**Kick-off: benchtop stirred bioreactor for single-use bags**

Our dealers' customers grow cell cultures in disposable bags and want a complete bench unit: a stirred, heated and weighed bag holder with its control tower. Dealers' engineers will install and repair it on site with hand tools. We plan 150 a year.

**The bag (given)**
- 4.5 to 10 L working volume, 203 mm diameter, 10 kg of liquid.
- Bottom plate about 110 mm across, with four sparger ports on a 116 mm circle.
- The impeller is turned through the closed bag by six magnets on a 44 mm circle. It needs up to 0.4 N m at 360 rpm, with the driving magnets within 6 mm of the plate.
- It must never see more than 50 mbar.

**What the unit must do**
- Warm 10 L from 20 to 37 °C within 2 hours, and hold it.
- Show the culture's weight to 50 g, with tubes and leads connected.
- Send air, oxygen, nitrogen and carbon dioxide, each in any combination, to the headspace and two spargers, through 6 mm tube. Leaked oxygen must not collect around the electrics.
- Run four peristaltic pumps, two for small and two for larger additions, up to 200 rpm, with 1.6 mm wall tube.
- Read pH and dissolved oxygen.
- Hold the exhaust filter (25 to 32 mm across) above the bag at an adjustable height, and up to 2 kg of tubes and leads in front of and behind it.
- Let one person fit a bag with its tubes already attached.

**Limits**
- Bench space 1,000 mm wide with everything open, 750 mm deep.
- 95 kg in all; no unit that two people lift over 50 kg.
- One 230 V, 10 A outlet; IEC 61010-1.
- One stop button ends motion, heating and gas.
- Spilled medium and alcohol wipes are daily events. Spills must not reach motors or electrics.

---

**What the brief turns into**

In a 203 mm bore, 10 L stands 309 mm deep and 4.5 L stands 139 mm. The load cases are:
- 10 kg of liquid on the floor, taken as 110 N with the bag
- gas pressure on whatever closes the vessel
- 0.4 N m at the impeller
- wet hands and spills everywhere

**1. Weigh the vessel, not the tower**

Weighing everything would put about 80 kg on the scale, and every touch of a pump would show. I put only the vessel stand on a bought 400 x 500 mm platform, rated 60 kg by 20 g. Stand and liquid come to about 44 kg. The tower stands beside it on its own feet, and all leads between them hang in slack loops. This also gives three units to carry.

**2. Drive the impeller directly from below**

A small geared motor would do, but it adds backlash and wear. A NEMA 34 servo gives 1.1 N m rated at 360 rpm against 0.4 N m needed, so it drives directly.
- It hangs under a 10 mm steel table on four 10 mm legs, 6 mm clear of the base plate.
- Its 3 N m peak puts 3,000 / (4 x 75) = 10 N sideways on each leg, about 11 MPa at the foot.
- A keyed aluminium disc carries six magnets at 22 mm radius.
- A one-piece acetal cap closes over the disc and sheds spills from the motor's shaft. Its roof is 3 mm thick with 2 mm of air below, so the magnets work across 5 mm.

**3. Open the vessel at the front**

A closed tube would be simpler, but the bag would have to be lifted over its 448 mm wall with all its tubes on. Two doors let it in from the front. An oval port of about 50 x 89 mm between them lets the tubes out, and they drop in through a slit in the right door.

At 40 mbar the gas loads the seam with at most 0.004 x (101.5 x 311 - 1,960) = 118 N; the 1,960 mm² is half the port. Liquid above the door sill adds about 16 N. The toggle latch is rated 200 N. Knocked open or torn off, it would let the full bag burst out. A sprung safety catch therefore bars its lever until a finger turns it, and M4 screws and studs hold the latch right through both doors, as inserts in the plastic could creep out.

**4. Plastic wall, steel at the screws**

Wall and doors are 6 mm polypropylene, which is kind to the bag and loses little heat. It also creeps under screws and grows when warm.
- Two 2 mm stainless jackets carry the wall down to the 15 mm vessel ring.
- Steel sleeves take the pull of the wall screws; flanged steel bushes take that of the hinge and latch screws, and are low and rounded inside to spare the bag. The latch's catch plate sits on two flush studs in the steel lap behind the seam.
- The lowest row of sleeves locates the wall sideways. Higher up, 7 mm sleeves stand in 10.5 mm holes, which leaves 1.75 mm. Over 40 K and the 262 mm from its foot on the ring the wall grows just as much, so these holes must become upright slots.

**5. Heat only where there is liquid**

Two 150 W blankets line the bore. Without losses, 10 x 4,186 x 17 / 300 = 2,370 s, or 40 minutes. Each has two zones. The lower one ends 140 mm up. The bag stands on a 6 mm floor, so the least fill reaches 145 mm and covers it. Each zone has its own thermostat and thermal fuse near its top, where it falls dry first.

**6. Twelve valves, so that any gas goes anywhere**

Four valves and hand-moved tubes would be cheaper to build, but each gas would reach only one outlet until someone moved its tube. In one aluminium block, four feeds cross under three galleries, with a valve at each of the 12 crossings. Four flow controllers meter the gases.

Block and controllers sit in an aluminium box at the tower's back. The fan holds the tower above room pressure, so air enters the box by one 6 mm hole (28 mm²) and leaves by nine slots (1,589 mm²). A monitor shuts the gas off at 40 mbar. A second contact of its relay, rated 8 A, cuts the pump board's supply of up to 5 A. Without the bag's sensor plugged in, neither gas nor pumps run.

**7. A narrow tower with a leaning front**

The tower is 305 mm wide. Its front leans back 12 degrees and carries four pump heads in two staggered columns under the pH and oxygen transmitter. Bought flip-top heads are driven directly by stepper motors behind the front sheet, and centred on the motors' pilots. All pump screws go in from the front. The large heads' rotors have their own ball bearings.

**8. Posts, bars and mast**

Four 12 mm posts rise from the base plate to an acetal frame. Two acetal crossbars slide on them for tubes and leads, and a 12 mm mast carries the filter clip. Thumb screws hold all three, so no tool is needed.

**9. Power, stop and leads**

A 24 V, 18.8 A supply covers 17 A at the motors' peaks. The stop button drops the heaters' contactor, the motors' contactor, the servo's torque-off input and the gas. Leads leave through sealed glands in the left wall. The blankets' cords have plugs, so the vessel comes off without opening the tower.

**How the pieces are made**

At 150 a year no mould pays.
- Tower, panels, jackets, gas box: laser-cut sheet, bent or rolled. Shapes keep to constant thickness and simple bends.
- Base plate and vessel ring: plasma-cut, then drilled and milled.
- Cap, disc, sleeves, bushes, mast: turned.
- Frame, crossbars, lead blocks, manifold: milled from solid.
- Wall and doors: cut flat, bent hot over a form, drilled afterwards so that the holes land true.
- Gaskets: laser-cut foam. Standoffs or a land limit the squeeze to about a third.
- Bought: platform, motors, pump heads, valves, flow controllers, blankets, hinges, latch and electrics.

**Order of assembly**

1. Press in nuts and studs, tack the side walls into the open shell, close it with the back, weld.
2. Fit transmitter, pumps, glands and gas unions.
3. Build the gas box on the bench, push it into its seal, tube it and lid it.
4. Slide in the wired chassis plate; close service panel and hatch.
5. Build the drive; set table, pillars and ring on the base plate.
6. Join wall, jackets and blankets; bond the earths; hang the doors; fix the vessel.
7. Add posts, crossbars, top frame and mast. Set the stand on the platform, plug in and calibrate.

For service, a pump head comes off by its clip-on face and two screws. The fan comes out with the back panel and unplugs.

**Check against the brief**

- 4.5 to 10 L, 203 mm bag: the size fits, as do plate and spargers in the ring's 112 mm opening with its four lobes; the film is to be tested. It must follow the blankets, which take 2 mm of the bore on each side, and span the open front below the doors.
- Impeller torque and speed: motor met, 1.1 N m rated. The magnets' slip torque, estimated at 0.9 to 1.3 N m, is to be tested.
- Magnets within 6 mm: 5 mm nominal. Stack scatter (0.95 mm) and roof sag (0.55 mm) are estimates. They leave 0.5 mm of air, and scatter the other way could take the gap to 5.95 mm. To be tested.
- 50 mbar: gas shuts off at 40 mbar. With the exhaust filter blocked, the pumps could still fill the bag past 50 mbar, so the monitor cuts the pump board's supply too; response of both to be tested.
- 2 hours to 37 °C: 40 minutes without losses; this and holding 37 °C by the culture's thermometer are to be tested.
- Weight to 50 g: the platform resolves 20 g; the pull of tubes and leads is to be tested. The weight leaves by the network socket; a screen for it must still be added.
- Gas routing: any gas reaches any outlet. With two of its valves open at once, a gas would split unmetered, and up to 30 mbar of liquid over a sparger could send nearly all of it to the headspace. The controller's program, not in the model yet, must therefore open that gas's valves in turn, a few seconds each, so that one outlet at a time gets the whole metered flow; the shares are to be tested. Valve wear and liquid creeping back into a resting sparger are to be tested. Oxygen kept from the electrics: purge to be tested.
- Four pumps at 200 rpm: the heads pinch two 1.6 mm walls to 2.6 mm, and the motors give 0.35 and 1.2 N m; torque with the stiffest tube is to be tested.
- pH and oxygen: met, as the transmitter reads both and has a lead for each probe.
- Filter and 2 kg of tubes: the clip takes 25 to 32 mm, and the mast's tip slides from 895 mm up. The thumb screws hold by friction alone; to be tested.
- Bag fitted by one person: to be tested.
- Width: met, about 910 of 1,000 mm with both doors open. Depth: met, 644 of 750 mm; mains plug and gas hoses have 140 mm behind the tower.
- Mass: about 83 kg when the pieces are summed up, above the first estimate of 73 kg, with no unit over 50 kg; to be weighed.
- 230 V, 10 A: met, 580 W. IEC 61010-1: to be tested.
- Installation and repair with hand tools: to be tested; hatch and back panel give the access.
- Stop button: met by the circuit for heating, gas and all drives. The impeller has no brake and coasts to rest, and the cooling fan runs on; the coasting time is to be measured, and the buyer must be asked about the fan. Spills: to be tested; below its table the servo stands open to splashes, and needs a sealed case or a shroud.

Weak spots still open:
- With the mast lowered, the left door cannot open wide. The mast's tip must stand at least 961 mm above the bench. The mast must get shorter, or the buyer agree to that limit.
- A door's edge passes the front crossbar's bosses with only 0.4 mm, and at the latch's height the left door's catch doesn't pass at all, so the bar must stay below them until posts and bosses are moved clear.
- The latch's bushes and sleeves still bear on the doors' plastic, and above the jackets the wall carries the hinges alone; creep at both is to be tested, and steel backing added if it shows.

design.py (build123d, millimetres) builds the pieces and their assembly, and ends with product, the parts list, where each made piece names the folder of its shop programs. Its other words: bodies: what moves as one, the first standing still; joins: how the copies of a body hold; joints: a tree, each at 0 in the pose drawn; stops: copies that meet at the end of a range; loops: pins that close a linkage; cables: drawn only; order: each copy with the way it comes from, and how far; show: about six seconds of the product at work; carries: the load of its use; yearly: how many are made in a year; spec: the ratings, loads, sizes and flows of such a product; drives: what moves each axis; tools: tool points with their payload. Part 1 of 4:

FILE: design.py
"""Benchtop single-use stirred bioreactor, 10 litres: weighing platform, vessel stand with magnetic drive, and control tower.

Bag with its impeller and pressure sensor, probes, filter heater and pump tubes are fitted by the user, and are no part of it.
"""

import math
from types import SimpleNamespace

from build123d import *


# ---- Fasteners
PITCH = {3: 0.5, 4: 0.7, 5: 0.8, 6: 1, 10: 1}
CLEAR = {3: 3.4, 4: 4.5, 5: 5.5, 6: 6.6}
SINK = 2.24  # head of an ISO 10642 screw, in diameters
RUN_OUT = 3  # pitches drilled under a blind thread
BUTTON_HEAD = 1.9  # head of an ISO 7380 screw, in diameters
CLINCH = {3: (4.2, 6.3, 1.5), 4: (5.4, 7.9, 2), 5: (6.4, 8.7, 2), 6: (8.7, 11, 4)}  # self-clinching nuts: hole, outside, height
CLINCH_HOLE, STANDOFF_HOLE, STUD_HOLE = {d: sizes[0] for d, sizes in CLINCH.items()}, {3: 4.2, 4: 7.1}, 4  # those in stainless sheet are of the hardened kind
COUNTERBORE = {3: 6.5, 4: 8, 5: 11}
INSERT_HOLE = {5: 6}  # heat-set inserts
RIBBED_WASHER = {3: (5.5, 3.2, 0.45), 4: (7, 4.3, 0.5), 5: (9, 5.3, 0.6)}  # outside, bore, thickness
TOOTHED_T, TERMINAL_T, TERMINAL_L, WASHER_T = 0.5, 0.8, 12, 0.8

# ---- Weighing platform
PAN_W, PAN_L, PAN_R, PAN_T = 400, 500, 20, 1.2
PAN_LOW, PAN_TOP = 29, 81
SCALE_FRAME_W, SCALE_FRAME_L, SCALE_BAR = 388, 488, 44
LOWER_FRAME_Z, UPPER_FRAME_Z, SCALE_FRAME_H = 17, 57, 20
SCALE_BRIDGE_W, SCALE_BRIDGE_T, SCALE_RIB = 70, 6, 8  # a channel as high as the frame: under 60 kg the two sink 0.15 of the 1 mm to the stops
CELL_L, CELL_W, CELL_H, CELL_SPACER = 150, 38, 40, 4
CELL_FACE = CELL_H / 2 + CELL_SPACER
CELL_SCREWS, CELL_TAP = [(x, y) for x in (-12, 12) for y in (50, 68)], 18  # in the fixed end; the live end has them mirrored
SCALE_FEET = [(x, y) for x in (-168, 168) for y in (-220, 220)]
OVERLOAD_STOPS = [(x, y) for x in (-168, 168) for y in (-180, 180)]
SCALE_BOX_AT = (253, 58)

# ---- Stand; heights are from the bench
STAND_AT = (9, 5)
FOOT_H, FOOT_TAP = 15, 9.5
BASE_T = 15
BASE_Z = PAN_TOP + FOOT_H
DECK_Z = BASE_Z + BASE_T
FRAME_END_W, FRAME_MID_W, FRAME_L, FRAME_R = 296, 320, 360, 12  # base plate and top frame share this outline
STAND_FEET = [(x, y) for x in (-130, 130) for y in (-125, 125)]
ROD_D, ROD_TAP, ROD_CHAMFER = 12, 14, 0.5
POST_X, POST_Y = 135, 167
POSTS = [(x, y) for y in (-POST_Y, POST_Y) for x in (-POST_X, POST_X)]
PILLARS = [(x, y) for y in (-100, 100) for x in (-94, 94)]
LEG_D = 10
LEGS = [(x, y) for y in (-53, 53) for x in (-53, 53)]
TOP_Z, TOP_T, TOP_BAR, TOP_INNER_R, SOCKET_DEEP = 841, 38, 26, 24, 25
ROD_HOLE, EYE_HOLE = 12.2, 12.6  # slide on a 12 mm rod; the eyes leave a crossbar room to grow when warm
EDGE_R = 2
NOTCH_W, NOTCH_EYE, NOTCH_DEEP = 7, 10, 14  # a tube is pushed through the neck, and stays in the eye
POST_L = TOP_Z + SOCKET_DEEP - DECK_Z
BAR_H, BAR_T, BAR_BOSS_W, BAR_BOSS_T, BAR_BOSS_R = 38, 13, 28, 26, 7
FRONT_BAR_Z, REAR_BAR_Z = 150, 372
MAST_AT, MAST_TOP, MAST_L, MAST_SCREW_Z, MAST_TURN = (-140, -142), 968, 220, 871, -15
CLIP_H, CLIP_T, MAST_FLAT, MAST_INSERT = 15, 0.8, 5, 12.2
BUSH_D, BUSH_H = 20, 8  # collar of the mast's guide, with the second thumb screw
BUSH_SEAT_D, BUSH_SEAT_L, BUSH_PRESS = 15, 12, 0.09
TIE_MOUNT_Z = TOP_Z + TOP_T / 2

# ---- Agitator drive
TABLE_Z, TABLE_T, TABLE_W, TABLE_R = 215, 10, 122, 5
SERVO_W, SERVO_L, SERVO_FLANGE, SERVO_PITCH, SERVO_PILOT = 86, 98, 9, 69.6, 73  # NEMA 34
SERVO_HOLES = [(x * SERVO_PITCH / 2, y * SERVO_PITCH / 2) for x in (-1, 1) for y in (-1, 1)]
SERVO_PLUG_Z = -45
SHAFT_D, SHAFT_L, SHAFT_SHOULDER = 14, 37, 5
KEY_W, KEY_L, KEY_Z, KEYWAY_TO = 5, 25, 21, 9.3  # DIN 6885
SPIGOT_PLAY, CAP_PLAY = 0.1, 0.2
PILOT_BORE = SERVO_PILOT + SPIGOT_PLAY
CAP_RING_D, CAP_RING_T, CAP_RING_BORE, CAP_SPIGOT, CAP_SPIGOT_D = 110, 6, 66, 3, 76
CAP_Z = TABLE_Z + TABLE_T + CAP_RING_T
CAP_SKIRT_D, CAP_SKIRT_H, CAP_CONE_H, CAP_D, CAP_H = 108, 14, 42, 78, 63
CAP_BORE, CAP_ROOF, CAP_TAP = 70, 3, 10.5
CAP_SCREWS = [(48, 0), (0, 48), (-48, 0), (0, -48)]
DISC_Z = TABLE_Z + SHAFT_SHOULDER
DISC_D, DISC_H, DISC_T, DISC_HUB_D, DISC_WELL_D, DISC_WELL_Z = 65, 69, 16, 32, 22, 33  # it runs 2 under the cap's roof, which the impeller's pull bends down
MAGNET_D, MAGNET_H, MAGNET_R, MAGNETS, MAGNET_POCKET = 15, 10, 22, 6, 15.2

# ---- Vessel; angles run round it from the front toward +x
RING_Z, RING_T, RING_D = 278, 15, 302
RING_TOP = RING_Z + RING_T
SLOT_W, OPENING_D, LOBE_D, LOBE_R, OPENING_FILLET = 54, 112, 26, 58, 5  # the bag's plate and its tubes pass here
FLOOR_D, FLOOR_T, FLOOR_NOTCH_W, FLOOR_NOTCH_TO = 201, 6, 34, 82
FLOOR_SCREWS = [(78, -42), (78, 42)]
BORE_R, WALL_T, WALL_H = 101.5, 6, 448  # takes the 203 mm bag
WALL_R = BORE_R + WALL_T
WALL_FROM, SHOULDER_H, SHOULDER_R = 47, 275, 8
REAR_WINDOW = (135, 27, 150)  # from this angle, sill, head
JACKET_T, JACKET_H, JACKET_FROM = 2, 273, 47.5
JACKET_R = WALL_R + JACKET_T
JACKET_SCREWS = [(a, 52 + 70 * k) for a in (52, 128) for k in range(4)]
BLANKET_T, BLANKET_FROM, BLANKET_LOW, BLANKET_TOP = 2, 48, 42, 270
BLANKET_ZONES = (140, BLANKET_TOP)  # top edges of its zones; the least fill, 4.5 L, covers the lower one
THERMOSTAT_D, THERMOSTAT_H, THERMOSTAT_HOLE = 16, 5, 20
THERMOSTATS = [(90, top - THERMOSTAT_D) for top in BLANKET_ZONES]  # where each zone falls dry first
SLEEVE_D, SLEEVE_BORE, SLEEVE_MOUTH = 7, 4.3, 5.2  # a steel sleeve as long as the wall is thick takes each screw's pull, so no plastic is clamped
SEAT_HOLE, SLIDE_HOLE = 8.5, 10.5  # the lowest sleeves locate the wall; 40 K warmer, it slides 1.4 past the top ones, which leave it 1.75
SLEEVE_PLAY = 0.3  # round the sleeves of lap and hinges, which are not heated
LUG_ANGLES, LUG_R, LUG_W, LUG_T, LUG_TAP = (58, 122), 124, 22, 2, 10
LUG_SLOT = (9, 6.6)  # radial, under the nut: it takes up the formed wall's scatter
VESSEL_NUT_D, VESSEL_NUT_H, VESSEL_NUT_R = 18, 10, 1.5
BLOCK_TO, BLOCK_W, BLOCK_H, BLOCK_Z, BLOCK_R = 143, 56, 34, 60, 4
BLOCK_SCREWS, BLOCK_TAP = [(a, BLOCK_Z) for a in (79, 101)], 12
BLOCK_GLAND_X, BLOCK_DRAIN, BLOCK_DRAIN_D = 128, (114, 6), 3
LEAD_BOSS, LEAD_BOSS_D, LEAD_BOSS_TO = (90, BLOCK_Z + 7), 10, 112  # the cord is vulcanised into this boss of the blanket
LEAD_HOLE, WALL_LEAD_HOLE = 11, 12  # in jacket and wall
POCKET_W, POCKET_LOW, POCKET_TOP, POCKET_R = 32, -9, 13, 5.5  # right through the block: the cord is led in and a 7 mm socket reaches the earth nut from outside
COVER_W, COVER_H, COVER_T, COVER_PLAY = 50, 30, 3, 0.3  # recess for the cover, which lies flush in the block's outer face
COVER_SCREWS, COVER_TAP = [(-19.5, 0), (19.5, 0)], 8.5
JACKET_EARTH = (86, BLOCK_Z - 2.5)
DOOR_LOW, DOOR_STEP, DOOR_SKIRT, DOOR_TO, DOOR_OPEN = 137, 277, 45, 89, 130  # the doors butt at the front
PORT_W, PORT_H, PORT_Z, PORT_SLIT = 50, 89, 391, 5  # oval tube port between the doors; tubes drop in through a slit of so many degrees
HINGE_Z, HINGE_L, HINGE_T, HINGE_SPAN, KNUCKLE_R, KNUCKLE_D = 360, 150, 1.5, 11, 111, 5.6
HINGE_SCREW_TURN, HINGE_SCREW_ZS = 7, (HINGE_Z - 61, HINGE_Z, HINGE_Z + 61)
HINGE_BUSH_D, HINGE_BUSH_L, HINGE_BUSH_EDGE = 9, WALL_T + 0.15, 0.3  # takes a hinge screw's head and bears on the leaf; the extra length makes up for the wall's curve
BUSH_FLANGE_D, BUSH_FLANGE_T, BUSH_FLANGE_R = 14, 1.5, 1  # low and rounded, to spare the bag
LAP_T, LAP_FROM, LAP_TO, LAP_TOP = 1.5, -15, 3, 340  # its free edge swings inside the door's own circle, clear of the crossbar
LAP_SCREWS = [(-9.5, 241), (-9.5, 315)]
LATCH_Z, LATCH_TURN, LATCH_T, LATCH_HALF = 277, 15, 2, 19
LATCH_SCREWS = [(a, LATCH_Z + z) for a in (8.5, 28) for z in (-14.5, 14.5)]  # in bushes, as the hinges' are; their nuts clear the bail
KEEPER_SCREWS = [(-6, LATCH_Z + z) for z in (-14.5, 14.5)]  # studs in the door lap
LEVER_PIVOT, BAIL_PIVOT = (-11, 6), (0, 6.5)  # along the latch, out from the door; shut, the lever is 14 degrees past centre
LEVER_WEB, BAIL_PRELOAD = 9, 0.3  # the web lies on a lug of the base; the bail is so much too short, and pulls the doors together with about 120 N
HOOK_TURN, HOOK_H, BAIL_WIRE, BAIL_HALF, BAIL_CLEAR = -3.5, 4.5, 2, 7.5, 130
CATCH_X = 25.5  # along the latch: here the safety catch reaches through a slot in the lever, and bars it when it stands across

# ---- Tower; sizes are from its lower left front corner
TOWER_AT = (308, -364, 20)
TOWER_W, TOWER_D, SLANT, LEAN, SHELL_R, SHEET = 305, 580, 688, 12, 20, 2
WALL_INSET, WELD_GAP, SIDE_T = 1, 0.15, 1.5  # side walls, hatch and service panel are of thinner sheet
SEAM_Y, SEAM_Z = 100, 476  # shell and back are butt-welded under the floor and beside the service opening
DRAINS, DRAIN_D = [(TOWER_W / 2 + x, 520) for x in (-105, 105)], 6
TOWER_FEET = [(TOWER_W / 2 + x, y) for x in (-125, 125) for y in (46, 535)]
TRANSMITTER_S, TRANSMITTER_W, TRANSMITTER_CUT, TRANSMITTER_H, TRANSMITTER_DEEP = 539, 155, 139, 21, 100  # 1/2 DIN panel cut-out
TRANSMITTER_SCREWS = [(x, y) for x in (-69.5, 69.5) for y in (-69.5, 69.5)]
KEYPAD_W, DISPLAY, DISPLAY_AT = 121, (76, 58), (-7.5, 17.5)
STRAP_W, STRAP_INSIDE, STRAP_SCREWS = 50, 144, (-45, 45)
TRANSMITTER_FOAM, TRANSMITTER_GAP = 3, 2  # its gasket, free and as the strap squeezes it
SMALL_PUMPS, LARGE_PUMPS = [(-76, 371), (76, 320)], [(-76, 209), (76, 158)]  # across from the middle, up the front
PUMP_PLATE_T, PUMP_PLATE_W, PUMP_PLATE_LOW, PUMP_PLATE_TOP = 8, 78, -35, 48
PUMP_FOAM, PUMP_GAP, PUMP_LAND = 1.5, 1, 57  # a land on the plate's back stops the gasket's squeeze at a third
PUMP_SPIGOT_D, PUMP_SPIGOT, PUMP_SINK = 46, 1.8, 5  # it reaches through the front sheet to the motor's pilot
HEAD_RING_D, HEAD_SPIGOT, HEAD_SEAT, HEAD_BACK = 26.5, 6, 5, 3  # a small head's ring and a large head's spigot centre them
NEMA17 = SimpleNamespace(side=42.3, length=48, pitch=31, hole=3, pilot=22, boss=2, shaft=5, reach=24, front=8, rear=9, bearing=(16, 5), core=26)
NEMA23 = SimpleNamespace(side=56.4, length=76, pitch=47.14, hole=4, pilot=38.1, boss=1.6, shaft=8, reach=21, front=5, rear=14, bearing=(22, 7), core=38)
PILOT_PLAY, SHEET_PLAY = 0.05, 1  # heads are centred on the motors' pilots, and the front sheet stands clear
SMALL_HEAD = SimpleNamespace(motor=NEMA17, width=64, lid_w=64, low=-28, corner=-5, peak=6, top=27, depth=37, bulge=5, round=5, pivot=(21, 7), guide=(20.5, 14),
                             track_to=26, track_top=23, rollers=4, roller_r=10.5, roller_d=9, screw=3, screws=[(-26, -19), (26, -19)], seat=0)
LARGE_HEAD = SimpleNamespace(motor=NEMA23, width=76, lid_w=72, low=-37, corner=5, peak=18, top=43, depth=47, bulge=2, round=14, pivot=(37, 7), guide=(27, 30.5),
                             track_to=34, track_top=38, rollers=3, roller_r=15, roller_d=14, screw=4, screws=[(-32, -16), (32, -16)], seat=PUMP_GAP + PUMP_PLATE_T)
LID_CRANK = (-14, -2)  # the lid's pin, up and out from its pivot: shut, it is 8 degrees past centre, so the tube's push keeps the lid down
HEAD_BEARING, HEAD_BEARING_ZS = (21, 12, 5), (-HEAD_SPIGOT, 2)  # two 6801 carry a large head's steel rotor
TUBE_GAP = 2.6  # pinches a tube with 1.6 mm walls
LID_OPEN, LID_LIP = 90, (5, 1.5)  # a small lid's finger lip: wide, proud
ROTOR_PRESS = 0.04  # the rotor is pushed onto the D shaft
STOP_AT, STOP_HOLE, STOP_TRAVEL = (149, 420), 22.3, 5
GLANDS = [(389, 552 - 49 * k) for k in range(4)] + [(459, 558), (459, 513), (459, 400)]
HEATER_SOCKETS = [(498, 120), (528, 120)]  # the blankets' cords plug in here
GLAND_HOLE = 16.2
GAS_OUTLETS, BULKHEAD_HOLE = [(484, 234 - 31 * k) for k in range(3)], 12.2  # headspace and two spargers
SPARE_PORTS = [(512, 211), (512, 149)]  # for two more gas lines; the upper one has a blanking plug
OUTLET_AT, OUTLET_W, OUTLET_H, OUTLET_R, OUTLET_RIM = (498, 192), 50, 108, 8, 5  # the room of the cover that shuts these five unions off from the electrics
OUTLET_SCREWS, OUTLET_STANDOFF, OUTLET_EAR = [(-16, -45), (16, 45)], 20, 20  # its roof seats on two standoffs, which also locate its gasket
OUTLET_VENT_AT, OUTLET_VENT = (500, 140), (16, 3)  # it breathes and drains to the room through the wall
GRIP_L, GRIP_H, GRIP_T, GRIP_AT = 285, 30, 16, (252, 57)
GRIP_SCREWS, GRIP_SEAT = [(x, 0) for x in (-110, 0, 110)], 7
HATCH_LOW, HATCH_FRONT, HATCH_EDGE, HATCH_STEP = 76, 30, 12, (178, 392)  # it covers most of the right wall, and steps round the stop button
HATCH_RIM, HATCH_PITCH, MULLION = 20, 150, (278, 312)  # the mullion carries a chassis rail
COVER_STANDOFF, HATCH_FOAM, PANEL_FOAM = 4, 3.5, 3  # hatch and panel seat on standoffs, which stop their gaskets' squeeze at about a third
HATCH_GAP, PANEL_GAP = COVER_STANDOFF - SIDE_T, COVER_STANDOFF - SHEET
WINDOW_W, WINDOW_H, WINDOW_Z = 255, 406, 335  # service opening in the back
PANEL_W, PANEL_H = 291, 442
PANEL_SCREWS = [(x, y) for x in (-137, 137) for y in (-212, -70, 70, 212)] + [(0, -212), (0, 212)]
FAN_Y, EXHAUST_Y, FAN_W, FAN_T, FAN_PITCH, FAN_BORE = -60, 140, 80, 25, 71.5, 76  # the fan's struts look inward: it blows in, and holds the tower above room pressure
FAN_SCREWS = [(x * FAN_PITCH / 2, y * FAN_PITCH / 2) for x in (-1, 1) for y in (-1, 1)]
VENTS, VENT = [(x, 50 + 10 * k) for x in (-55, 0, 55) for k in range(3)], (45, 4)  # the gas box breathes out here
INLET_AT, INLET_CUT, INLET_SCREWS = (-118, 70), (27.5, 47.5), (-20, 20)  # IEC 60320 C14
ROCKER_Y, ROCKER_TILT, BOOT_L = 14, 9, 60
NETWORK_AT, NETWORK_HOLE = (118, 70), 20.2
GAS_LINES = [28 * (k - 1.5) for k in range(4)]  # air, oxygen, nitrogen, carbon dioxide
FLOOR_EARTHS = [(275, 440, 90), (275, 390, -90), (35, 460, 90), (275, 230, -90)]  # for inlet, chassis, panel and hatch, with the way of the wire
CHASSIS_EARTH, PANEL_EARTH, HATCH_EARTH = (-95, -176), (70, -150), (215, 190)
GAS_W, GAS_L, GAS_H, GAS_FLANGE, GAS_SEAM = 176, 310, 124, 18, 0.5  # this box keeps oxygen from the electrics; the tower's back shuts it
GAS_INLET_Z, GAS_STANDOFF, GAS_RELIEF = 100, 10, 6
GAS_Y, GAS_CORNER = TOWER_D - SHEET - GAS_RELIEF - GAS_L, SHELL_R - SHEET - GAS_RELIEF  # its open end follows the back and its round corner at an even gap
STRIP_W, STRIP_T = 10, 9  # sponge strip: squeezed by a third in that gap, and stuck over the two front seams
GAS_FOAM, GAS_GAP, GAS_LIP = 3, COVER_STANDOFF - SHEET, 4  # gaskets of lid and outlet cover, free and squeezed; the lid's lip over the front
PURGE_Z, PURGE_D = 100, 6  # the box's one way inward, a fiftieth of its vents: the fan's air comes in here and sweeps it
GAS_FIXINGS = [(x, y) for x in (-72, 72) for y in (120, 245)]
GAS_LID_SCREWS = [(x, y) for x in (-98, 98) for y in (20, 165, 290)]  # before the chassis and behind the modules, where a driver reaches them
LEAD_BUSHES = [(60, 100), (140, 100)]  # in its right side, for the leads of valves and flow controllers
TUBE_GROMMET, LEAD_GROMMET, GROMMET_LIP, GROMMET_SKIN = (12, 8, 16), (25, 19, 31), 2, 0.8  # hole, bore, flange; each tube and lead is pushed through the skin, which grips it
TUBE_D, WIRE_D, WIRE_PITCH, MFC_LEAD_D, MFC_LEAD_PITCH = 6, 1.4, 2.6, 4, 7
MFC_Y, MFC_L, MFC_W, MFC_H, MFC_PORT_Z = 212, 76, 25, 96, 16
MFC_FOOT_L, MFC_FOOT_T, MFC_SCREWS = 140, 3, [(0, -64), (0, 64)]
MANIFOLD_Y, MANIFOLD_L, MANIFOLD_W, MANIFOLD_H = 52, 116, 88, 32
MANIFOLD_SCREWS = [(x, y) for x in (-28, 28) for y in (-38, 38)]
PASSAGE_D, PORT_TAP, FEED_Z, GALLERY_Z = 9, 10, 9, 22  # one feed for each gas runs under one gallery for each outlet; ports M10 x 1
VALVE_ROWS, GALLERY_OFFSET, VALVE_OUTLET, VALVE_OUTLET_D, VALVE_TAP = (-28, -4, 20), 9, 6.5, 2, 7  # a valve stands at each crossing
VALVES, GALLERIES = [(x, y) for y in VALVE_ROWS for x in GAS_LINES], [y + GALLERY_OFFSET for y in VALVE_ROWS]
VALVE_D, VALVE_H, VALVE_SEAT, VALVE_STROKE = 22, 40, 5, 1.5
VALVE_HEX, VALVE_HEX_Z = 14, 28  # a deep socket comes down on it between the neighbours
STUD_RING, RIM_RING, RING_CORD = 5, 17, 1.5  # O-rings under a valve: one parts inlet from outlet, the other outlet from the box
STUD_GROOVE, RIM_GROOVE, GROOVE_W, GROOVE_DEEP = 7, 18.2, 2, 1.1  # with the valve down on its metal, they are squeezed 27% and fill 75 and 82%
FITTING_H, ELBOW_H, ELBOW_REACH = 19, 13.5, 21
CHASSIS_Y, CHASSIS_W, CHASSIS_H, CHASSIS_T = 310, 248, 390, 3
CHASSIS_SCREW_X, CHASSIS_SCREW_YS, CHASSIS_SLOT = 115, (-175, 175), 7.5  # slots take up the welding
RAIL_LEG, RAIL_REACH = 25, 43
DIN_RAILS = [(0, 140), (0, -140)]  # EN 60715, 35 x 7.5
DIN_L, DIN_SCREWS = 230, (-92, 92)
DUCT_Y, DUCT_L, DUCT_W, DUCT_H = 70, 200, 25, 40
SUPPLY_L, SUPPLY_W, SUPPLY_H = 225, 124, 35
SUPPLY_Y, SUPPLY_SCREWS = 20, [(x, y) for x in (-75, 75) for y in (-25, 25)]  # its screws must go in less than 4
BOARD_AT, BOARD_W, BOARD_H, BOARD_T, STANDOFF_L = (-30, 0), 140, 90, 1.6, 12
BOARD_HOLE, BOARD_HOLES = 3.2, [(x, y) for x in (-65, 65) for y in (-40, 40)]
BOARD_MOTOR_PLUGS = [(-45 + 30 * k, -36) for k in range(4)]
BOARD_SUPPLY_PLUG, BOARD_SIGNAL_PLUG = (-48, 36), (30, 36)
DRIVE_AT, DRIVE_SCREWS = (80, -5), (-54, 54)
BUSHES, CABLE_BUSH_HOLE = [(-80, -85), (-80, -59), (80, -81)], 20  # the first is for mains only
# Modules on the rails: rail, place along it, width, height, depth
MODULES = {"Gas module": (0, -96, 25, 90, 70), "Controller": (0, -42, 80, 90, 70), "Network switch": (0, 12, 25, 90, 75), "Scale amplifier": (0, 38, 23, 90, 85),
           "Safety relay": (0, 64, 23, 96, 95), "Pressure monitor": (0, 89, 23, 90, 70),
           "Breaker": (1, -66, 36, 84, 70), "Terminals": (1, -21, 50, 56, 45), "Contactor": (1, 20, 27, 70, 65), "Heater relay": (1, 47, 23, 84, 90), "Filter relay": (1, 72, 23, 84, 90),
           "Motor contactor": (1, 98, 27, 60, 65)}

LOW = (Align.CENTER, Align.CENTER, Align.MIN)
HIGH = (Align.CENTER, Align.CENTER, Align.MAX)
CUT = Mode.SUBTRACT
FLIP = Rot(180, 0, 0)


def sin(a):
    return math.sin(math.radians(a))


def cos(a):
    return math.cos(math.radians(a))


def around(r, a):
    return r * sin(a), -r * cos(a)


def radial(r, a, z):
    """A place on the vessel whose z points outward and whose y points up."""
    return Plane((*around(r, a), z), x_dir=(cos(a), sin(a), 0), z_dir=(*around(1, a), 0)).location


def pattern(place, points, z=0, turn=Location()):
    return [place * Pos(x, y, z) * turn for x, y in points]


def square(pitch):
    return [(x * pitch / 2, y * pitch / 2) for x in (-1, 1) for y in (-1, 1)]


CORNER_Y, CORNER_Z = SLANT * sin(LEAN), SLANT * cos(LEAN)
BACK_H = CORNER_Z - (TOWER_D - CORNER_Y) * sin(LEAN) / cos(LEAN)  # the roof is square to the front
FRONT = Plane((TOWER_W / 2, 0, 0), x_dir=(1, 0, 0), z_dir=(0, -cos(LEAN), sin(LEAN)))
BACK = Plane((TOWER_W / 2, TOWER_D, 0), x_dir=(-1, 0, 0), z_dir=(0, 1, 0))
LUGS = [around(LUG_R, a + side) for side in (0, 180) for a in LUG_ANGLES]
RING_FLOOR_SCREWS = [(side * x, side * y) for side in (1, -1) for x, y in FLOOR_SCREWS]
CHASSIS_SUPPLY_SCREWS = [(y, SUPPLY_Y + x) for x, y in SUPPLY_SCREWS]  # the supply stands on its end
RAIL_NUT_X = TOWER_W / 2 - WALL_INSET - SIDE_T - CHASSIS_SCREW_X
CHASSIS_SCREWS = [(x, y) for x in (-CHASSIS_SCREW_X, CHASSIS_SCREW_X) for y in CHASSIS_SCREW_YS]
CHASSIS_NUTS = [(x + s, y) for x, y in [*DIN_RAILS, (0, DUCT_Y)] for s in DIN_SCREWS] + [(DRIVE_AT[0], DRIVE_AT[1] + s) for s in DRIVE_SCREWS]
GAS_STANDOFFS = [(x + dx, MFC_Y + dy) for x in GAS_LINES for dx, dy in MFC_SCREWS] + [(x, MANIFOLD_Y + y) for x, y in MANIFOLD_SCREWS]
TUBE_BUSHES = [(MANIFOLD_Y + y, GAS_STANDOFF + GALLERY_Z) for y in GALLERIES]
EXHAUST_SCREWS = [(x, EXHAUST_Y + y) for x, y in FAN_SCREWS]
OUTLET_TUBES, OUTLET_DEEP = [(y - OUTLET_AT[0], z - OUTLET_AT[1]) for y, z in GAS_OUTLETS], OUTLET_STANDOFF - SIDE_T - GAS_GAP
VALVE_WIRES = [(WIRE_PITCH * (k % 4 - 1.5), WIRE_PITCH * (2 * (k // 4) + pole - 2.5)) for k in range(len(VALVES)) for pole in (0, 1)]


# ---- Features, made at the current locations
def bore(d, depth):
    Cylinder(d / 2, depth, align=HIGH, mode=CUT)


def tapped(d, depth):
    bore(d, depth)
    bore(d - PITCH[d], depth + RUN_OUT * PITCH[d])


def countersunk(d, depth):
    bore(CLEAR[d], depth)
    Cone(0, SINK * d / 2, SINK * d / 2, align=HIGH, mode=CUT)


def block(x0, x1, y0, y1, z0, z1, mode=Mode.ADD):
    with Locations(((x0 + x1) / 2, (y0 + y1) / 2, (z0 + z1) / 2)):
        Box(abs(x1 - x0), abs(y1 - y0), abs(z1 - z0), mode=mode)


def rod(d, z0, z1, mode=Mode.ADD):
    with Locations((0, 0, (z0 + z1) / 2)):
        Cylinder(d / 2, abs(z1 - z0), mode=mode)


def groove(d, width, depth):
    with BuildSketch() as ring:
        Circle((d + width) / 2)
        Circle((d - width) / 2, mode=CUT)
    extrude(ring.sketch, amount=depth, mode=CUT)


def holes(d, places):
    with Locations(*places):
        Circle(d / 2, mode=CUT)


def radial_holes(d, places):
    with Locations(*[radial(JACKET_R + 1, a, z) for a, z in places]):
        bore(d, 15)


def sunk_holes(r, places):
    """For M4 countersunk heads that lie flush in the hollow face of radius r."""
    with Locations(*[radial(r - 0.5, a, z) * FLIP for a, z in places]):
        bore(CLEAR[4], 15)
        Cone(0, SINK * 2 + 0.5, SINK * 2 + 0.5, align=HIGH, mode=CUT)


def round_corners(part, r, corners):
    """Rounds a curved wall at these angles and heights."""
    fillet([part.edges().filter_by(GeomType.LINE).sort_by(lambda edge: (edge.center() - Vector(*around(WALL_R, a), z)).length)[0] for a, z in corners], r)


def sector(r0, r1, a0, a1, z):
    """Plan of a curved wall, at the height z."""
    with BuildSketch(Plane.XY.offset(z)) as plan:
        with BuildLine():
            for r in (r0, r1):
                ThreePointArc(around(r, a0), around(r, (a0 + a1) / 2), around(r, a1))
            for a in (a0, a1):
                Line(around(r0, a), around(r1, a))
        make_face()
    return plan.sketch


def curved(r0, r1, a0, a1, z0, z1, mode=Mode.ADD):
    extrude(sector(r0, r1, a0, a1, z0), amount=z1 - z0, dir=(0, 0, 1), mode=mode)


def half_section(*points):
    with BuildSketch(Plane.XZ) as section:
        Polygon(*points, align=None)
    return section.sketch


def hexagon(flats, z):
    with BuildSketch(Plane.XY.offset(z)) as plan:
        RegularPolygon(flats / 2, 6, major_radius=False)
    return plan.sketch


# ---- Stand
def frame_outline(inset=0, corner=FRAME_R):
    end, mid, half = FRAME_END_W / 2 - inset, FRAME_MID_W / 2 - inset, FRAME_L / 2 - inset
    with BuildSketch() as outline:
        with BuildLine():
            for side in (-1, 1):
                ThreePointArc((side * end, -half), (side * mid, 0), (side * end, half))
                Line((-end, side * half), (end, side * half))
        make_face()
        fillet(outline.vertices(), corner)
    return outline.sketch


def make_base_plate():
    with BuildPart() as plate:
        extrude(frame_outline(), amount=BASE_T, dir=(0, 0, 1))
        with Locations(*[Pos(x, y) * FLIP for x, y in POSTS + PILLARS]):
            countersunk(6, BASE_T)
        with Locations(*[Pos(x, y) * FLIP for x, y in LEGS]):
            countersunk(5, BASE_T)
        with Locations(*[Pos(x, y) * FLIP for x, y in STAND_FEET]):
            tapped(6, FOOT_TAP)
    return plate.part


def tapped_rod(d, length, thread, edge=ROD_CHAMFER):
    with BuildPart() as bar:
        Cylinder(d / 2, length, align=LOW)
        if edge:
            chamfer(bar.edges().filter_by(GeomType.CIRCLE), edge)
        with Locations(Pos(0, 0, length), FLIP):
            tapped(thread, ROD_TAP)
    return bar.part


def make_post():
    return tapped_rod(ROD_D, POST_L, 6, edge=0)


def make_pillar():
    return tapped_rod(ROD_D, RING_Z - DECK_Z, 6)


def make_table_leg():
    return tapped_rod(LEG_D, TABLE_Z - DECK_Z, 5)


def make_top_frame():
    with BuildPart() as frame:
        extrude(frame_outline(), amount=TOP_T, dir=(0, 0, 1))
        fillet(frame.edges().filter_by(Plane.XY), EDGE_R)
        extrude(frame_outline(TOP_BAR, TOP_INNER_R), amount=TOP_T, dir=(0, 0, 1), mode=CUT)
        with BuildSketch(Plane.XZ):
            with Locations((0, TOP_T - NOTCH_DEEP)):
                Circle(NOTCH_EYE / 2)
                Rectangle(NOTCH_W, NOTCH_DEEP, align=(Align.CENTER, Align.MIN))
        extrude(amount=FRAME_L, both=True, mode=CUT)
        with Locations(*[Pos(x, y) * FLIP for x, y in POSTS]):
            bore(ROD_HOLE, SOCKET_DEEP)
        with Locations(*[(x, y, TOP_T) for x, y in POSTS]):
            countersunk(6, TOP_T)
        with Locations((*MAST_AT, TOP_T)):
            bore(ROD_HOLE, TOP_T)
        with Locations(Pos(MAST_AT) * FLIP):
            bore(BUSH_SEAT_D, BUSH_SEAT_L + 1)
        with Locations(Pos(*MAST_AT, MAST_SCREW_Z - TOP_Z) * Rot(0, 90, 0)):
            bore(INSERT_HOLE[5], TOP_BAR)  # for the mast's thumb screw
        with Locations(Pos(FRAME_MID_W / 2, 0, TIE_MOUNT_Z - TOP_Z) * Rot(0, 90, 0)):
            tapped(4, 10)
    return frame.part


def crossbar_outline():
    with BuildSketch() as outline:
        with Locations((0, (BAR_T - BAR_BOSS_T) / 2)):
            Rectangle(2 * POST_X, BAR_T)
        with GridLocations(2 * POST_X, 0, 2, 1):
            RectangleRounded(BAR_BOSS_W, BAR_BOSS_T, BAR_BOSS_R)
        fillet([v for v in outline.vertices() if abs(v.X) < POST_X and abs(v.Y - BAR_T + BAR_BOSS_T / 2) < 0.1], 5.5)
    return outline.sketch


def make_crossbar():
    with BuildPart() as bar:
        extrude(crossbar_outline(), amount=BAR_H)
        fillet(bar.edges().filter_by(Plane.XY), EDGE_R)
        with Locations((-POST_X, 0, BAR_H), (POST_X, 0, BAR_H)):
            bore(EYE_HOLE, BAR_H)
        with Locations(*[Pos(x, 0, BAR_H / 2) * Rot(-90, 0, 0) for x in (-POST_X, POST_X)]):
            bore(INSERT_HOLE[5], BAR_BOSS_T)  # for the thumb screws
    return bar.part


def make_mast():
    with BuildPart() as mast:
        Cylinder(ROD_D / 2, MAST_L, align=LOW)
        chamfer(mast.edges().filter_by(GeomType.CIRCLE), ROD_CHAMFER)
        block(-ROD_D, ROD_D, -ROD_D, -MAST_FLAT, MAST_L - CLIP_H - 1, MAST_L, CUT)  # seat of the filter clip
        with Locations(Pos(0, -MAST_FLAT, MAST_L - CLIP_H / 2 - 0.5) * Rot(90, 0, 0)):
            bore(4, ROD_D)  # M4
    return mast.part


def make_mast_bush():
    inner, seat, collar, edge = ROD_HOLE / 2, (BUSH_SEAT_D + BUSH_PRESS) / 2, BUSH_D / 2, ROD_CHAMFER
    with BuildPart() as bush:
        revolve(half_section((inner, -BUSH_H), (collar, -BUSH_H), (collar, 0), (seat, 0), (seat, BUSH_SEAT_L - edge), (seat - edge, BUSH_SEAT_L), (inner, BUSH_SEAT_L)), Axis.Z)
        with Locations(Pos(-collar, 0, -BUSH_H / 2) * Rot(0, -90, 0)):
            bore(4, collar)  # M4
    return bush.part


# ---- Agitator drive
def make_motor_table():
    with BuildPart() as table:
        with BuildSketch():
            RectangleRounded(TABLE_W, TABLE_W, TABLE_R)
            Circle(PILOT_BORE / 2, mode=CUT)
            holes(5, SERVO_HOLES)  # M5
            holes(CLEAR[4], CAP_SCREWS)
        extrude(amount=TABLE_T)
        with Locations(*[(x, y, TABLE_T) for x, y in LEGS]):
            countersunk(5, TABLE_T)
    return table.part


def make_cap_ring():
    inner, low, high, outer = CAP_RING_BORE / 2, SERVO_PILOT / 2, (CAP_SPIGOT_D - CAP_PLAY) / 2, CAP_RING_D / 2
    top, edge = CAP_RING_T + CAP_SPIGOT, ROD_CHAMFER
    with BuildPart() as ring:  # spigots centre it in the table, and the cap on it
        revolve(half_section((inner, -CAP_SPIGOT), (low - edge, -CAP_SPIGOT), (low, edge - CAP_SPIGOT), (low, 0), (outer, 0), (outer, CAP_RING_T),
                             (high, CAP_RING_T), (high, top - edge), (high - edge, top), (inner, top)), Axis.Z)
        with Locations(*[(x, y, CAP_RING_T) for x, y in CAP_SCREWS]):
            bore(CLEAR[4], CAP_RING_T)
    return ring.part


def make_drive_cap():
    with BuildPart() as cap:
        revolve(half_section((0, 0), (CAP_SKIRT_D / 2, 0), (CAP_SKIRT_D / 2, CAP_SKIRT_H), (CAP_D / 2, CAP_CONE_H), (CAP_D / 2, CAP_H), (0, CAP_H)), Axis.Z)
        fillet(cap.edges().group_by(Axis.Z)[-1], EDGE_R)
        with Locations(FLIP):
            bore(CAP_BORE, CAP_H - CAP_ROOF)
            bore(CAP_SPIGOT_D, CAP_SPIGOT + 1)
        with Locations(*[Pos(x, y) * FLIP for x, y in CAP_SCREWS]):
            tapped(4, CAP_TAP)
    return cap.part


def make_drive_disc():
    hub, rim, edge = DISC_HUB_D / 2, DISC_D / 2, ROD_CHAMFER
    with BuildPart() as disc:
        revolve(half_section((SHAFT_D / 2 + edge, 0), (hub - edge, 0), (hub, edge), (hub, DISC_H - DISC_T), (rim, DISC_H - DISC_T), (rim, DISC_H - edge), (rim - edge, DISC_H),
                             (DISC_WELL_D / 2, DISC_H), (DISC_WELL_D / 2, DISC_WELL_Z), (SHAFT_D / 2, DISC_WELL_Z), (SHAFT_D / 2, edge)), Axis.Z)
        block(0, KEYWAY_TO, -KEY_W / 2, KEY_W / 2, 0, DISC_WELL_Z, CUT)
        with Locations((0, 0, DISC_H)), PolarLocations(MAGNET_R, MAGNETS):
            bore(MAGNET_POCKET, MAGNET_H)
    return disc.part


# ---- Vessel
def bag_opening():
    with BuildSketch() as opening:
        Circle(OPENING_D / 2)
        with PolarLocations(LOBE_R, 4, start_angle=45):  # clears the four spargers
            Circle(LOBE_D / 2)
    return opening.sketch


def ring_outline():
    with BuildSketch() as outline:
        Circle(RING_D / 2)
        add(bag_opening(), mode=CUT)
        Rectangle(SLOT_W, RING_D, align=(Align.CENTER, Align.MAX), mode=CUT)
        fillet([v for v in outline.vertices() if v.Y < -FLOOR_D / 2], EDGE_R)
    return outline.sketch


def make_vessel_ring():
    with BuildPart() as ring:
        extrude(ring_outline(), amount=RING_T)
        with Locations(*[(x, y, RING_T) for x, y in PILLARS]):
            countersunk(6, RING_T)
        with Locations(*[(x, y, RING_T) for x, y in LUGS]):
            tapped(5, LUG_TAP)
        with Locations(*[Pos(x, y) * FLIP for x, y in RING_FLOOR_SCREWS]):
            countersunk(5, RING_T)
    return ring.part


def floor_outline():
    with BuildSketch() as outline:
        Circle(FLOOR_D / 2)
        with Locations((SLOT_W / 2, 0)):
            Rectangle(FLOOR_D, FLOOR_D + 2, align=(Align.MAX, Align.CENTER), mode=CUT)
        add(bag_opening(), mode=CUT)
        RectangleRounded(2 * FLOOR_NOTCH_TO, FLOOR_NOTCH_W, OPENING_FILLET, mode=CUT)
    return outline.sketch


def make_floor_plate():
    with BuildPart() as plate:
        extrude(floor_outline(), amount=FLOOR_T)
        with Locations(*[(x, y, FLOOR_T) for x, y in FLOOR_SCREWS]):
            bore(5, FLOOR_T)  # M5
    return plate.part


def both_sides(places):
    return [(a + side, z) for side in (0, 180) for a, z in places]


WALL_CORNERS, JACKET_CORNERS = [(a, SHOULDER_H) for a in (WALL_FROM, 360 - WALL_FROM)], [(a, JACKET_H) for a in (JACKET_FROM, 180 - JACKET_FROM)]
JACKET_HOLES = [(CLEAR[4], JACKET_SCREWS + BLOCK_SCREWS), (LEAD_HOLE, [LEAD_BOSS]), (STUD_HOLE, [JACKET_EARTH])]
LAP_CORNERS = [(a, z) for a in (LAP_FROM, LAP_TO) for z in (DOOR_LOW, LAP_TOP)]
DOOR_HINGE_SCREWS = [(90 - HINGE_SCREW_TURN, z) for z in HINGE_SCREW_ZS]
WALL_HINGE_SCREWS = [(side * (90 + HINGE_SCREW_TURN) % 360, z) for side in (1, -1) for z in HINGE_SCREW_ZS]
LOW_SCREWS, HIGH_SCREWS = [[(a, z) for a, z in JACKET_SCREWS if (z > BLOCK_Z) == high] for high in (False, True)]
WALL_HOLES = [(SEAT_HOLE, both_sides(LOW_SCREWS)), (SLIDE_HOLE, both_sides(HIGH_SCREWS + BLOCK_SCREWS)), (WALL_LEAD_HOLE, both_sides([LEAD_BOSS])),
              (THERMOSTAT_HOLE, both_sides(THERMOSTATS)), (HINGE_BUSH_D + SLEEVE_PLAY, WALL_HINGE_SCREWS)]
RIGHT_DOOR_HOLES = [(HINGE_BUSH_D + SLEEVE_PLAY, DOOR_HINGE_SCREWS + LATCH_SCREWS)]
LEFT_DOOR_HOLES = [(HINGE_BUSH_D + SLEEVE_PLAY, [(-a, z) for a, z in DOOR_HINGE_SCREWS]), (SLEEVE_D + SLEEVE_PLAY, LAP_SCREWS + KEEPER_SCREWS)]


def make_vessel_wall():
    start, sill, head = REAR_WINDOW
    with BuildPart() as wall:
        curved(BORE_R, WALL_R, WALL_FROM, 360 - WALL_FROM, 0, SHOULDER_H)
        curved(BORE_R, WALL_R, 180 - DOOR_TO, 180 + DOOR_TO, SHOULDER_H, WALL_H)
        curved(BORE_R - 1, WALL_R + 1, start, 360 - start, sill, head, CUT)
        round_corners(wall, SHOULDER_R, WALL_CORNERS)
        for d, places in WALL_HOLES:
            radial_holes(d, places)
    return wall.part


def make_wall_sleeve():
    with BuildPart() as sleeve:  # its mouths lead the screw in and clear the root of its head
        Cylinder(SLEEVE_D / 2, WALL_T, align=LOW)
        Hole(SLEEVE_BORE / 2)
        chamfer(sleeve.edges().filter_by(GeomType.CIRCLE).group_by(SortBy.RADIUS)[0], (SLEEVE_MOUTH - SLEEVE_BORE) / 2)
    return sleeve.part


def make_hinge_bush():
    with BuildPart() as bush:  # z = 0 under the flange
        rod(BUSH_FLANGE_D, 0, BUSH_FLANGE_T)
        fillet(bush.edges().group_by(Axis.Z)[-1], BUSH_FLANGE_R)
        rod(HINGE_BUSH_D, -HINGE_BUSH_L, 0)
        chamfer(bush.edges().group_by(Axis.Z)[0], HINGE_BUSH_EDGE)
        with Locations((0, 0, BUSH_FLANGE_T)):
            countersunk(4, BUSH_FLANGE_T + HINGE_BUSH_L)
    return bush.part


def make_jacket():
    with BuildPart() as jacket:
        curved(WALL_R, JACKET_R, JACKET_FROM, 180 - JACKET_FROM, 0, JACKET_H)
        round_corners(jacket, SHOULDER_R, JACKET_CORNERS)
        for d, places in JACKET_HOLES:
            radial_holes(d, places)
    return jacket.part


def lug_outline():
    with BuildSketch() as outline:
        with Locations((0, LUG_W)):
            SlotOverall(3 * LUG_W, LUG_W, rotation=90)
        with Locations((0, LUG_R)):
            Circle(JACKET_R, mode=CUT)
        SlotOverall(*LUG_SLOT, rotation=90, mode=CUT)
    return outline.sketch


def make_jacket_lug():
    with BuildPart() as lug:
        extrude(lug_outline(), amount=LUG_T)
    return lug.part


def make_vessel_nut():
    with BuildPart() as nut:
        Cylinder(VESSEL_NUT_D / 2, VESSEL_NUT_H, align=LOW)
        fillet(nut.edges().group_by(Axis.Z)[-1], VESSEL_NUT_R)
        Hole(5 / 2)  # M5
    return nut.part


def block_outline():
    with BuildSketch() as outline:
        RectangleRounded(2 * BLOCK_TO, BLOCK_W, BLOCK_R)
        Rectangle(2 * BLOCK_TO, BLOCK_W, align=(Align.MAX, Align.CENTER), mode=CUT)
        Circle(JACKET_R, mode=CUT)
    return outline.sketch


def block_pocket():
    with BuildSketch(Plane.YZ.offset(BLOCK_TO)) as pocket:
        with Locations((0, (POCKET_LOW + POCKET_TOP) / 2)):
            RectangleRounded(POCKET_W, POCKET_TOP - POCKET_LOW, POCKET_R)
    return pocket.sketch


def cover_outline(play=0):
    with BuildSketch() as outline:
        RectangleRounded(COVER_W - 2 * play, COVER_H - 2 * play, POCKET_R - play)
    return outline.sketch


COVER_SEAT = Plane.YZ.offset(BLOCK_TO - COVER_T).location


def make_lead_block():
    with BuildPart() as lead_block:
        extrude(block_outline(), amount=BLOCK_H / 2, both=True)
        extrude(block_pocket(), amount=BLOCK_TO - BORE_R, dir=(-1, 0, 0), mode=CUT)
        extrude(COVER_SEAT * cover_outline(), amount=COVER_T, mode=CUT)
        with Locations(*pattern(COVER_SEAT, COVER_SCREWS)):
            tapped(3, COVER_TAP)
        with Locations((BLOCK_GLAND_X, 0, 0)):
            bore(12, BLOCK_H)  # M12 x 1.5 for the gland
        with Locations((*BLOCK_DRAIN, 0)):
            bore(BLOCK_DRAIN_D, BLOCK_H)
        with Locations(*[radial(JACKET_R - 1, a, 0) * FLIP for a, _ in BLOCK_SCREWS]):
            tapped(4, BLOCK_TAP + 1)
    return lead_block.part


def make_block_cover():
    with BuildPart() as cover:
        extrude(cover_outline(COVER_PLAY), amount=COVER_T)
        with Locations(*[(x, y, COVER_T) for x, y in COVER_SCREWS]):
            countersunk(3, COVER_T)
    return cover.part


def port_end(end):
    """Round top (1) or bottom (-1) of the oval, as slopes seen from the vessel's axis and heights."""
    return [(end * math.tan(PORT_W / (BORE_R + WALL_R) * cos(a)), PORT_Z + end * (PORT_H - PORT_W + PORT_W * sin(a)) / 2) for a in range(0, 181, 15)]


def tube_port():
    """The oval between the doors, with edges that point to the vessel's axis."""
    with BuildPart() as port:
        for reach in (BORE_R - 10, WALL_R + 5):
            with BuildSketch(Plane.XZ.offset(reach)):
                with BuildLine():
                    ends = [[(reach * slope, z) for slope, z in port_end(end)] for end in (1, -1)]
                    for end, other in (ends, ends[::-1]):
                        Spline(*end)
                        Line(end[-1], other[0])
                make_face()
        loft(ruled=True)
    return port.part


def door(side, drilled):
    with BuildPart() as leaf:
        curved(BORE_R, WALL_R, 0, side * DOOR_SKIRT, DOOR_LOW, DOOR_STEP)
        curved(BORE_R, WALL_R, 0, side * DOOR_TO, DOOR_STEP, WALL_H)
        round_corners(leaf, SHOULDER_R, [(side * DOOR_SKIRT, DOOR_STEP)])
        add(tube_port(), mode=CUT)
        if side > 0:
            curved(BORE_R - 1, WALL_R + 1, -1, PORT_SLIT, PORT_Z, WALL_H, CUT)
        for d, places in drilled:
            radial_holes(d, places)
    return leaf.part


def make_right_door():
    return door(1, RIGHT_DOOR_HOLES)


def make_left_door():
    return door(-1, LEFT_DOOR_HOLES)


def make_door_lap():
    with BuildPart() as lap:  # thin, tumbled and on flush studs, to spare the bag
        curved(BORE_R - LAP_T, BORE_R, LAP_FROM, LAP_TO, DOOR_LOW, LAP_TOP)
        round_corners(lap, SHOULDER_R, LAP_CORNERS)
        radial_holes(STUD_HOLE, LAP_SCREWS + KEEPER_SCREWS)
    return lap.part


# ---- Tower
def tower_outline(inset=0):
    with BuildSketch() as outline:
        Polygon((0, 0), (TOWER_D, 0), (TOWER_D, BACK_H), (CORNER_Y, CORNER_Z), align=None)
        fillet(outline.vertices(), SHELL_R)
        if inset:
            offset(amount=-inset)
    return outline.sketch


def motor_holes(head):
    """The front sheet's holes for one pump."""
    with BuildSketch() as pattern:
        Circle(((HEAD_RING_D if head is SMALL_HEAD else PUMP_SPIGOT_D) + SHEET_PLAY) / 2)
        with Locations(*square(head.motor.pitch)):
            Circle(CLEAR[head.motor.hole] / 2)
        if head is SMALL_HEAD:
            with Locations(*head.screws):
                Circle(CLINCH_HOLE[head.screw] / 2)
    return pattern.sketch


def front_openings():
    with BuildSketch() as openings:
        with Locations((0, TRANSMITTER_S)):
            RectangleRounded(TRANSMITTER_CUT, TRANSMITTER_CUT, 2)
        for head, places in ((SMALL_HEAD, SMALL_PUMPS), (LARGE_HEAD, LARGE_PUMPS)):
            pattern = motor_holes(head)
            with Locations(*places):
                add(pattern)
    return openings.sketch

def back_openings():
    with BuildSketch() as openings:
        with Locations((0, WINDOW_Z)):
            RectangleRounded(WINDOW_W, WINDOW_H, 4)
            with Locations(*PANEL_SCREWS):
                Circle(STANDOFF_HOLE[4] / 2)
        with Locations(INLET_AT):
            RectangleRounded(*INLET_CUT, 2)
            with Locations(*[(x, 0) for x in INLET_SCREWS]):
                Circle(CLINCH_HOLE[3] / 2)
        with Locations(NETWORK_AT):
            Circle(NETWORK_HOLE / 2)
        with Locations(*[(x, GAS_INLET_Z) for x in GAS_LINES]):
            Circle(BULKHEAD_HOLE / 2)
        with Locations(*VENTS):
            SlotOverall(*VENT)
    return openings.sketch


def floor_openings():
    with BuildSketch() as openings:
        for d, places in ((CLINCH_HOLE[6], TOWER_FEET), (STUD_HOLE, [(x, y) for x, y, _ in FLOOR_EARTHS]), (DRAIN_D, DRAINS), (CLEAR[4], [(TOWER_W / 2 + x, GAS_Y + y) for x, y in GAS_FIXINGS])):
            with Locations(*places):
                Circle(d / 2)
    return openings.sketch


def tower_wrap(mode):
    """The band round the tower, without (CUT) or only with (INTERSECT) the floor and back between the two seams."""
    with BuildPart() as wrap:
        with BuildSketch(Plane.YZ):
            add(tower_outline())
            add(tower_outline(SHEET), mode=CUT)
            Polygon((SEAM_Y, 0), (TOWER_D, 0), (TOWER_D, SEAM_Z), (TOWER_D - SHELL_R, SEAM_Z), (SEAM_Y, SHELL_R), align=None, mode=mode)
        extrude(amount=TOWER_W, dir=(1, 0, 0))
        extrude(FRONT * front_openings(), amount=SHEET, dir=-FRONT.z_dir, mode=CUT)
        extrude(BACK * back_openings(), amount=SHEET, dir=-BACK.z_dir, mode=CUT)
        extrude(floor_openings(), amount=SHEET, mode=CUT)
    return wrap.part


def make_tower_shell():
    return tower_wrap(CUT)


def make_tower_back():
    return tower_wrap(Mode.INTERSECT)


def wall_outline(openings):
    with BuildSketch() as outline:
        add(tower_outline(SHEET + WELD_GAP))
        holes(CLINCH_HOLE[5], [(GRIP_AT[0] + y, GRIP_AT[1] + z) for y, z in GRIP_SCREWS])
        for d, places in openings:
            holes(d, places)
    return outline.sketch


def make_left_wall():
    with BuildPart() as wall:
        extrude(wall_outline([(GLAND_HOLE, GLANDS + HEATER_SOCKETS), (BULKHEAD_HOLE, GAS_OUTLETS + SPARE_PORTS)]), amount=SIDE_T)
        with BuildSketch():  # for the outlet cover
            with Locations(OUTLET_AT), Locations(*OUTLET_SCREWS):
                Circle(STANDOFF_HOLE[4] / 2)
            with Locations(OUTLET_VENT_AT):
                SlotOverall(*OUTLET_VENT)
        extrude(amount=SIDE_T, mode=CUT)
    return wall.part


def outlet_outline(grow=0):
    with BuildSketch() as outline:
        RectangleRounded(OUTLET_W + 2 * grow, OUTLET_H + 2 * grow, OUTLET_R + max(grow, 0))
    return outline.sketch


def make_outlet_cover():
    with BuildPart() as cover:  # z = 0 on its rim; it slides down the three tubes once they are plugged in
        extrude(outlet_outline(OUTLET_RIM), amount=OUTLET_DEEP + SHEET)
        extrude(outlet_outline(), amount=OUTLET_DEEP, mode=CUT)
        for d, places in ((TUBE_GROMMET[0], OUTLET_TUBES), (CLEAR[4], OUTLET_SCREWS)):
            with Locations(*places):
                Hole(d / 2)
    return cover.part


def make_outlet_gasket():
    with BuildPart() as gasket:  # drawn at its free thickness
        with BuildSketch():
            add(outlet_outline(OUTLET_RIM))
            add(outlet_outline(), mode=CUT)
            with Locations(*OUTLET_SCREWS):
                Circle(OUTLET_EAR / 2)
            holes(STANDOFF_HOLE[4], OUTLET_SCREWS)
        extrude(amount=GAS_FOAM)
    return gasket.part


def hatch_corners(inset):
    low, rear, side, step = HATCH_LOW + inset, TOWER_D - HATCH_EDGE - inset, HATCH_STEP[0] + inset, HATCH_STEP[1] - inset
    front = [((z * sin(LEAN) + HATCH_FRONT + inset) / cos(LEAN), z) for z in (step, low)]
    roof = [(y, BACK_H + ((TOWER_D - y) * sin(LEAN) - HATCH_EDGE - inset) / cos(LEAN)) for y in (rear, side)]
    return [(rear, low), *roof, (side, step), *front]


def hatch_outline(inset=0):
    with BuildSketch() as outline:
        Polygon(*hatch_corners(inset), align=None)
        fillet(outline.vertices(), 8)
    return outline.sketch


def spaced(corners, pitch):
    """Points round a polygon: at its corners, and evenly between them, pitch apart at most."""
    sides = [(a, b, math.ceil(math.dist(a, b) / pitch)) for a, b in zip(corners, corners[1:] + corners)]
    return [(a[0] + (b[0] - a[0]) * k / count, a[1] + (b[1] - a[1]) * k / count) for a, b, count in sides for k in range(count)]


HATCH_SCREWS = spaced(hatch_corners(HATCH_RIM / 2), HATCH_PITCH)


def make_right_wall():
    with BuildPart() as wall:
        extrude(wall_outline([(STOP_HOLE, [STOP_AT]), (STANDOFF_HOLE[4], HATCH_SCREWS)]), amount=SIDE_T)
        with BuildSketch() as openings:
            Polygon(*hatch_corners(HATCH_RIM), align=None)
            with Locations((MULLION[0], 0)):
                Rectangle(MULLION[1] - MULLION[0], SLANT, align=Align.MIN, mode=CUT)
            fillet(openings.vertices(), 8)
        extrude(amount=SIDE_T, mode=CUT)
    return wall.part


def make_side_hatch():
    with BuildPart() as hatch:
        with BuildSketch():
            add(hatch_outline())
            holes(CLEAR[4], HATCH_SCREWS)
            holes(STUD_HOLE, [HATCH_EARTH])
        extrude(amount=SIDE_T)
    return hatch.part


def make_hatch_gasket():
    with BuildPart() as gasket:  # drawn at its free thickness
        with BuildSketch():
            add(hatch_outline())
            add(hatch_outline(HATCH_RIM), mode=CUT)
            holes(STANDOFF_HOLE[4], HATCH_SCREWS)
        extrude(amount=HATCH_FOAM)
    return gasket.part


def bent_section(*points):
    """Section of a bent sheet, given by the corners of its middle line; inner radius one thickness."""
    with BuildSketch() as section:
        with BuildLine():
            FilletPolyline(*points, radius=1.5 * SHEET)
        trace(line_width=SHEET)
    return section.sketch


def make_chassis_rail():
    with BuildPart() as rail:
        extrude(Plane.XZ * bent_section((SHEET / 2, RAIL_LEG), (SHEET / 2, SHEET / 2), (RAIL_REACH, SHEET / 2)), amount=CHASSIS_H / 2, both=True)
        with Locations(*[(RAIL_NUT_X, y, SHEET) for y in CHASSIS_SCREW_YS]):
            bore(CLINCH_HOLE[4], SHEET)
    return rail.part


def chassis_outline():
    with BuildSketch() as outline:
        RectangleRounded(CHASSIS_W, CHASSIS_H, 4)
        holes(CLEAR[4], CHASSIS_SUPPLY_SCREWS)
        holes(CLINCH_HOLE[4], CHASSIS_NUTS)
        holes(STUD_HOLE, [CHASSIS_EARTH])
        holes(CABLE_BUSH_HOLE, BUSHES)
        holes(STANDOFF_HOLE[3], [(BOARD_AT[0] + x, BOARD_AT[1] + y) for x, y in BOARD_HOLES])
        with Locations(*CHASSIS_SCREWS):
            SlotOverall(CHASSIS_SLOT, CLEAR[4], mode=CUT)
    return outline.sketch


def make_chassis_plate():
    with BuildPart() as plate:
        extrude(chassis_outline(), amount=CHASSIS_T)
    return plate.part


def make_service_panel():
    with BuildPart() as panel:
        with BuildSketch():
            RectangleRounded(PANEL_W, PANEL_H, 8)
            holes(CLEAR[4], PANEL_SCREWS + [(x, FAN_Y + y) for x, y in FAN_SCREWS])
            holes(FAN_BORE, [(0, FAN_Y), (0, EXHAUST_Y)])
            holes(CLINCH_HOLE[4], EXHAUST_SCREWS)
            holes(STUD_HOLE, [PANEL_EARTH])
        extrude(amount=SIDE_T)
    return panel.part


def make_panel_gasket():
    with BuildPart() as gasket:  # drawn at its free thickness
        with BuildSketch():
            RectangleRounded(PANEL_W, PANEL_H, 8)
            RectangleRounded(WINDOW_W, WINDOW_H, 4, mode=CUT)
            holes(STANDOFF_HOLE[4], PANEL_SCREWS)
        extrude(amount=PANEL_FOAM)
    return gasket.part


def make_transmitter_strap():
    half, leg = (STRAP_INSIDE + SHEET) / 2, TRANSMITTER_DEEP
    with BuildPart() as strap:  # its legs bear on the inside of the front
        extrude(Plane.XZ * bent_section((-half, leg), (-half, SHEET / 2), (half, SHEET / 2), (half, leg)), amount=STRAP_W / 2, both=True)
        with Locations(*[(x, 0, SHEET) for x in STRAP_SCREWS]):
            bore(CLEAR[5], SHEET)
    return strap.part


def pump_plate_outline():
    with BuildSketch() as outline:
        with Locations((0, (PUMP_PLATE_TOP + PUMP_PLATE_LOW) / 2)):
            RectangleRounded(PUMP_PLATE_W, PUMP_PLATE_TOP - PUMP_PLATE_LOW, 4)
    return outline.sketch


def pump_land():
    with BuildSketch() as land:
        RectangleRounded(PUMP_LAND, PUMP_LAND, 4)
    return land.sketch


def make_pump_plate():
    with BuildPart() as plate:  # z = 0 on the front sheet; its one bore takes the motor's pilot and the head's spigot
        extrude(Pos(0, 0, PUMP_GAP) * pump_plate_outline(), amount=PUMP_PLATE_T)
        extrude(pump_land(), amount=PUMP_GAP)
        rod(PUMP_SPIGOT_D, -PUMP_SPIGOT, 0)
        Hole((NEMA23.pilot + PILOT_PLAY) / 2)
        with Locations(*[(x, y, LARGE_HEAD.seat) for x, y in square(NEMA23.pitch)]):
            CounterBoreHole(CLEAR[4] / 2, COUNTERBORE[4] / 2, PUMP_SINK)
        with Locations(*LARGE_HEAD.screws):
            Hole(LARGE_HEAD.screw / 2)  # M4
    return plate.part


def make_large_pump_gasket():
    with BuildPart() as gasket:  # drawn at its free thickness
        with BuildSketch():
            add(pump_plate_outline())
            add(pump_land(), mode=CUT)
        extrude(amount=PUMP_FOAM)
    return gasket.part


def make_side_grip():
    with BuildPart() as grip:
        Box(GRIP_L, GRIP_H, GRIP_T, align=LOW)
        with Locations(*[(x, y, GRIP_T) for x, y in GRIP_SCREWS]):
            CounterBoreHole(CLEAR[5] / 2, COUNTERBORE[5] / 2, GRIP_T - GRIP_SEAT)
    return grip.part
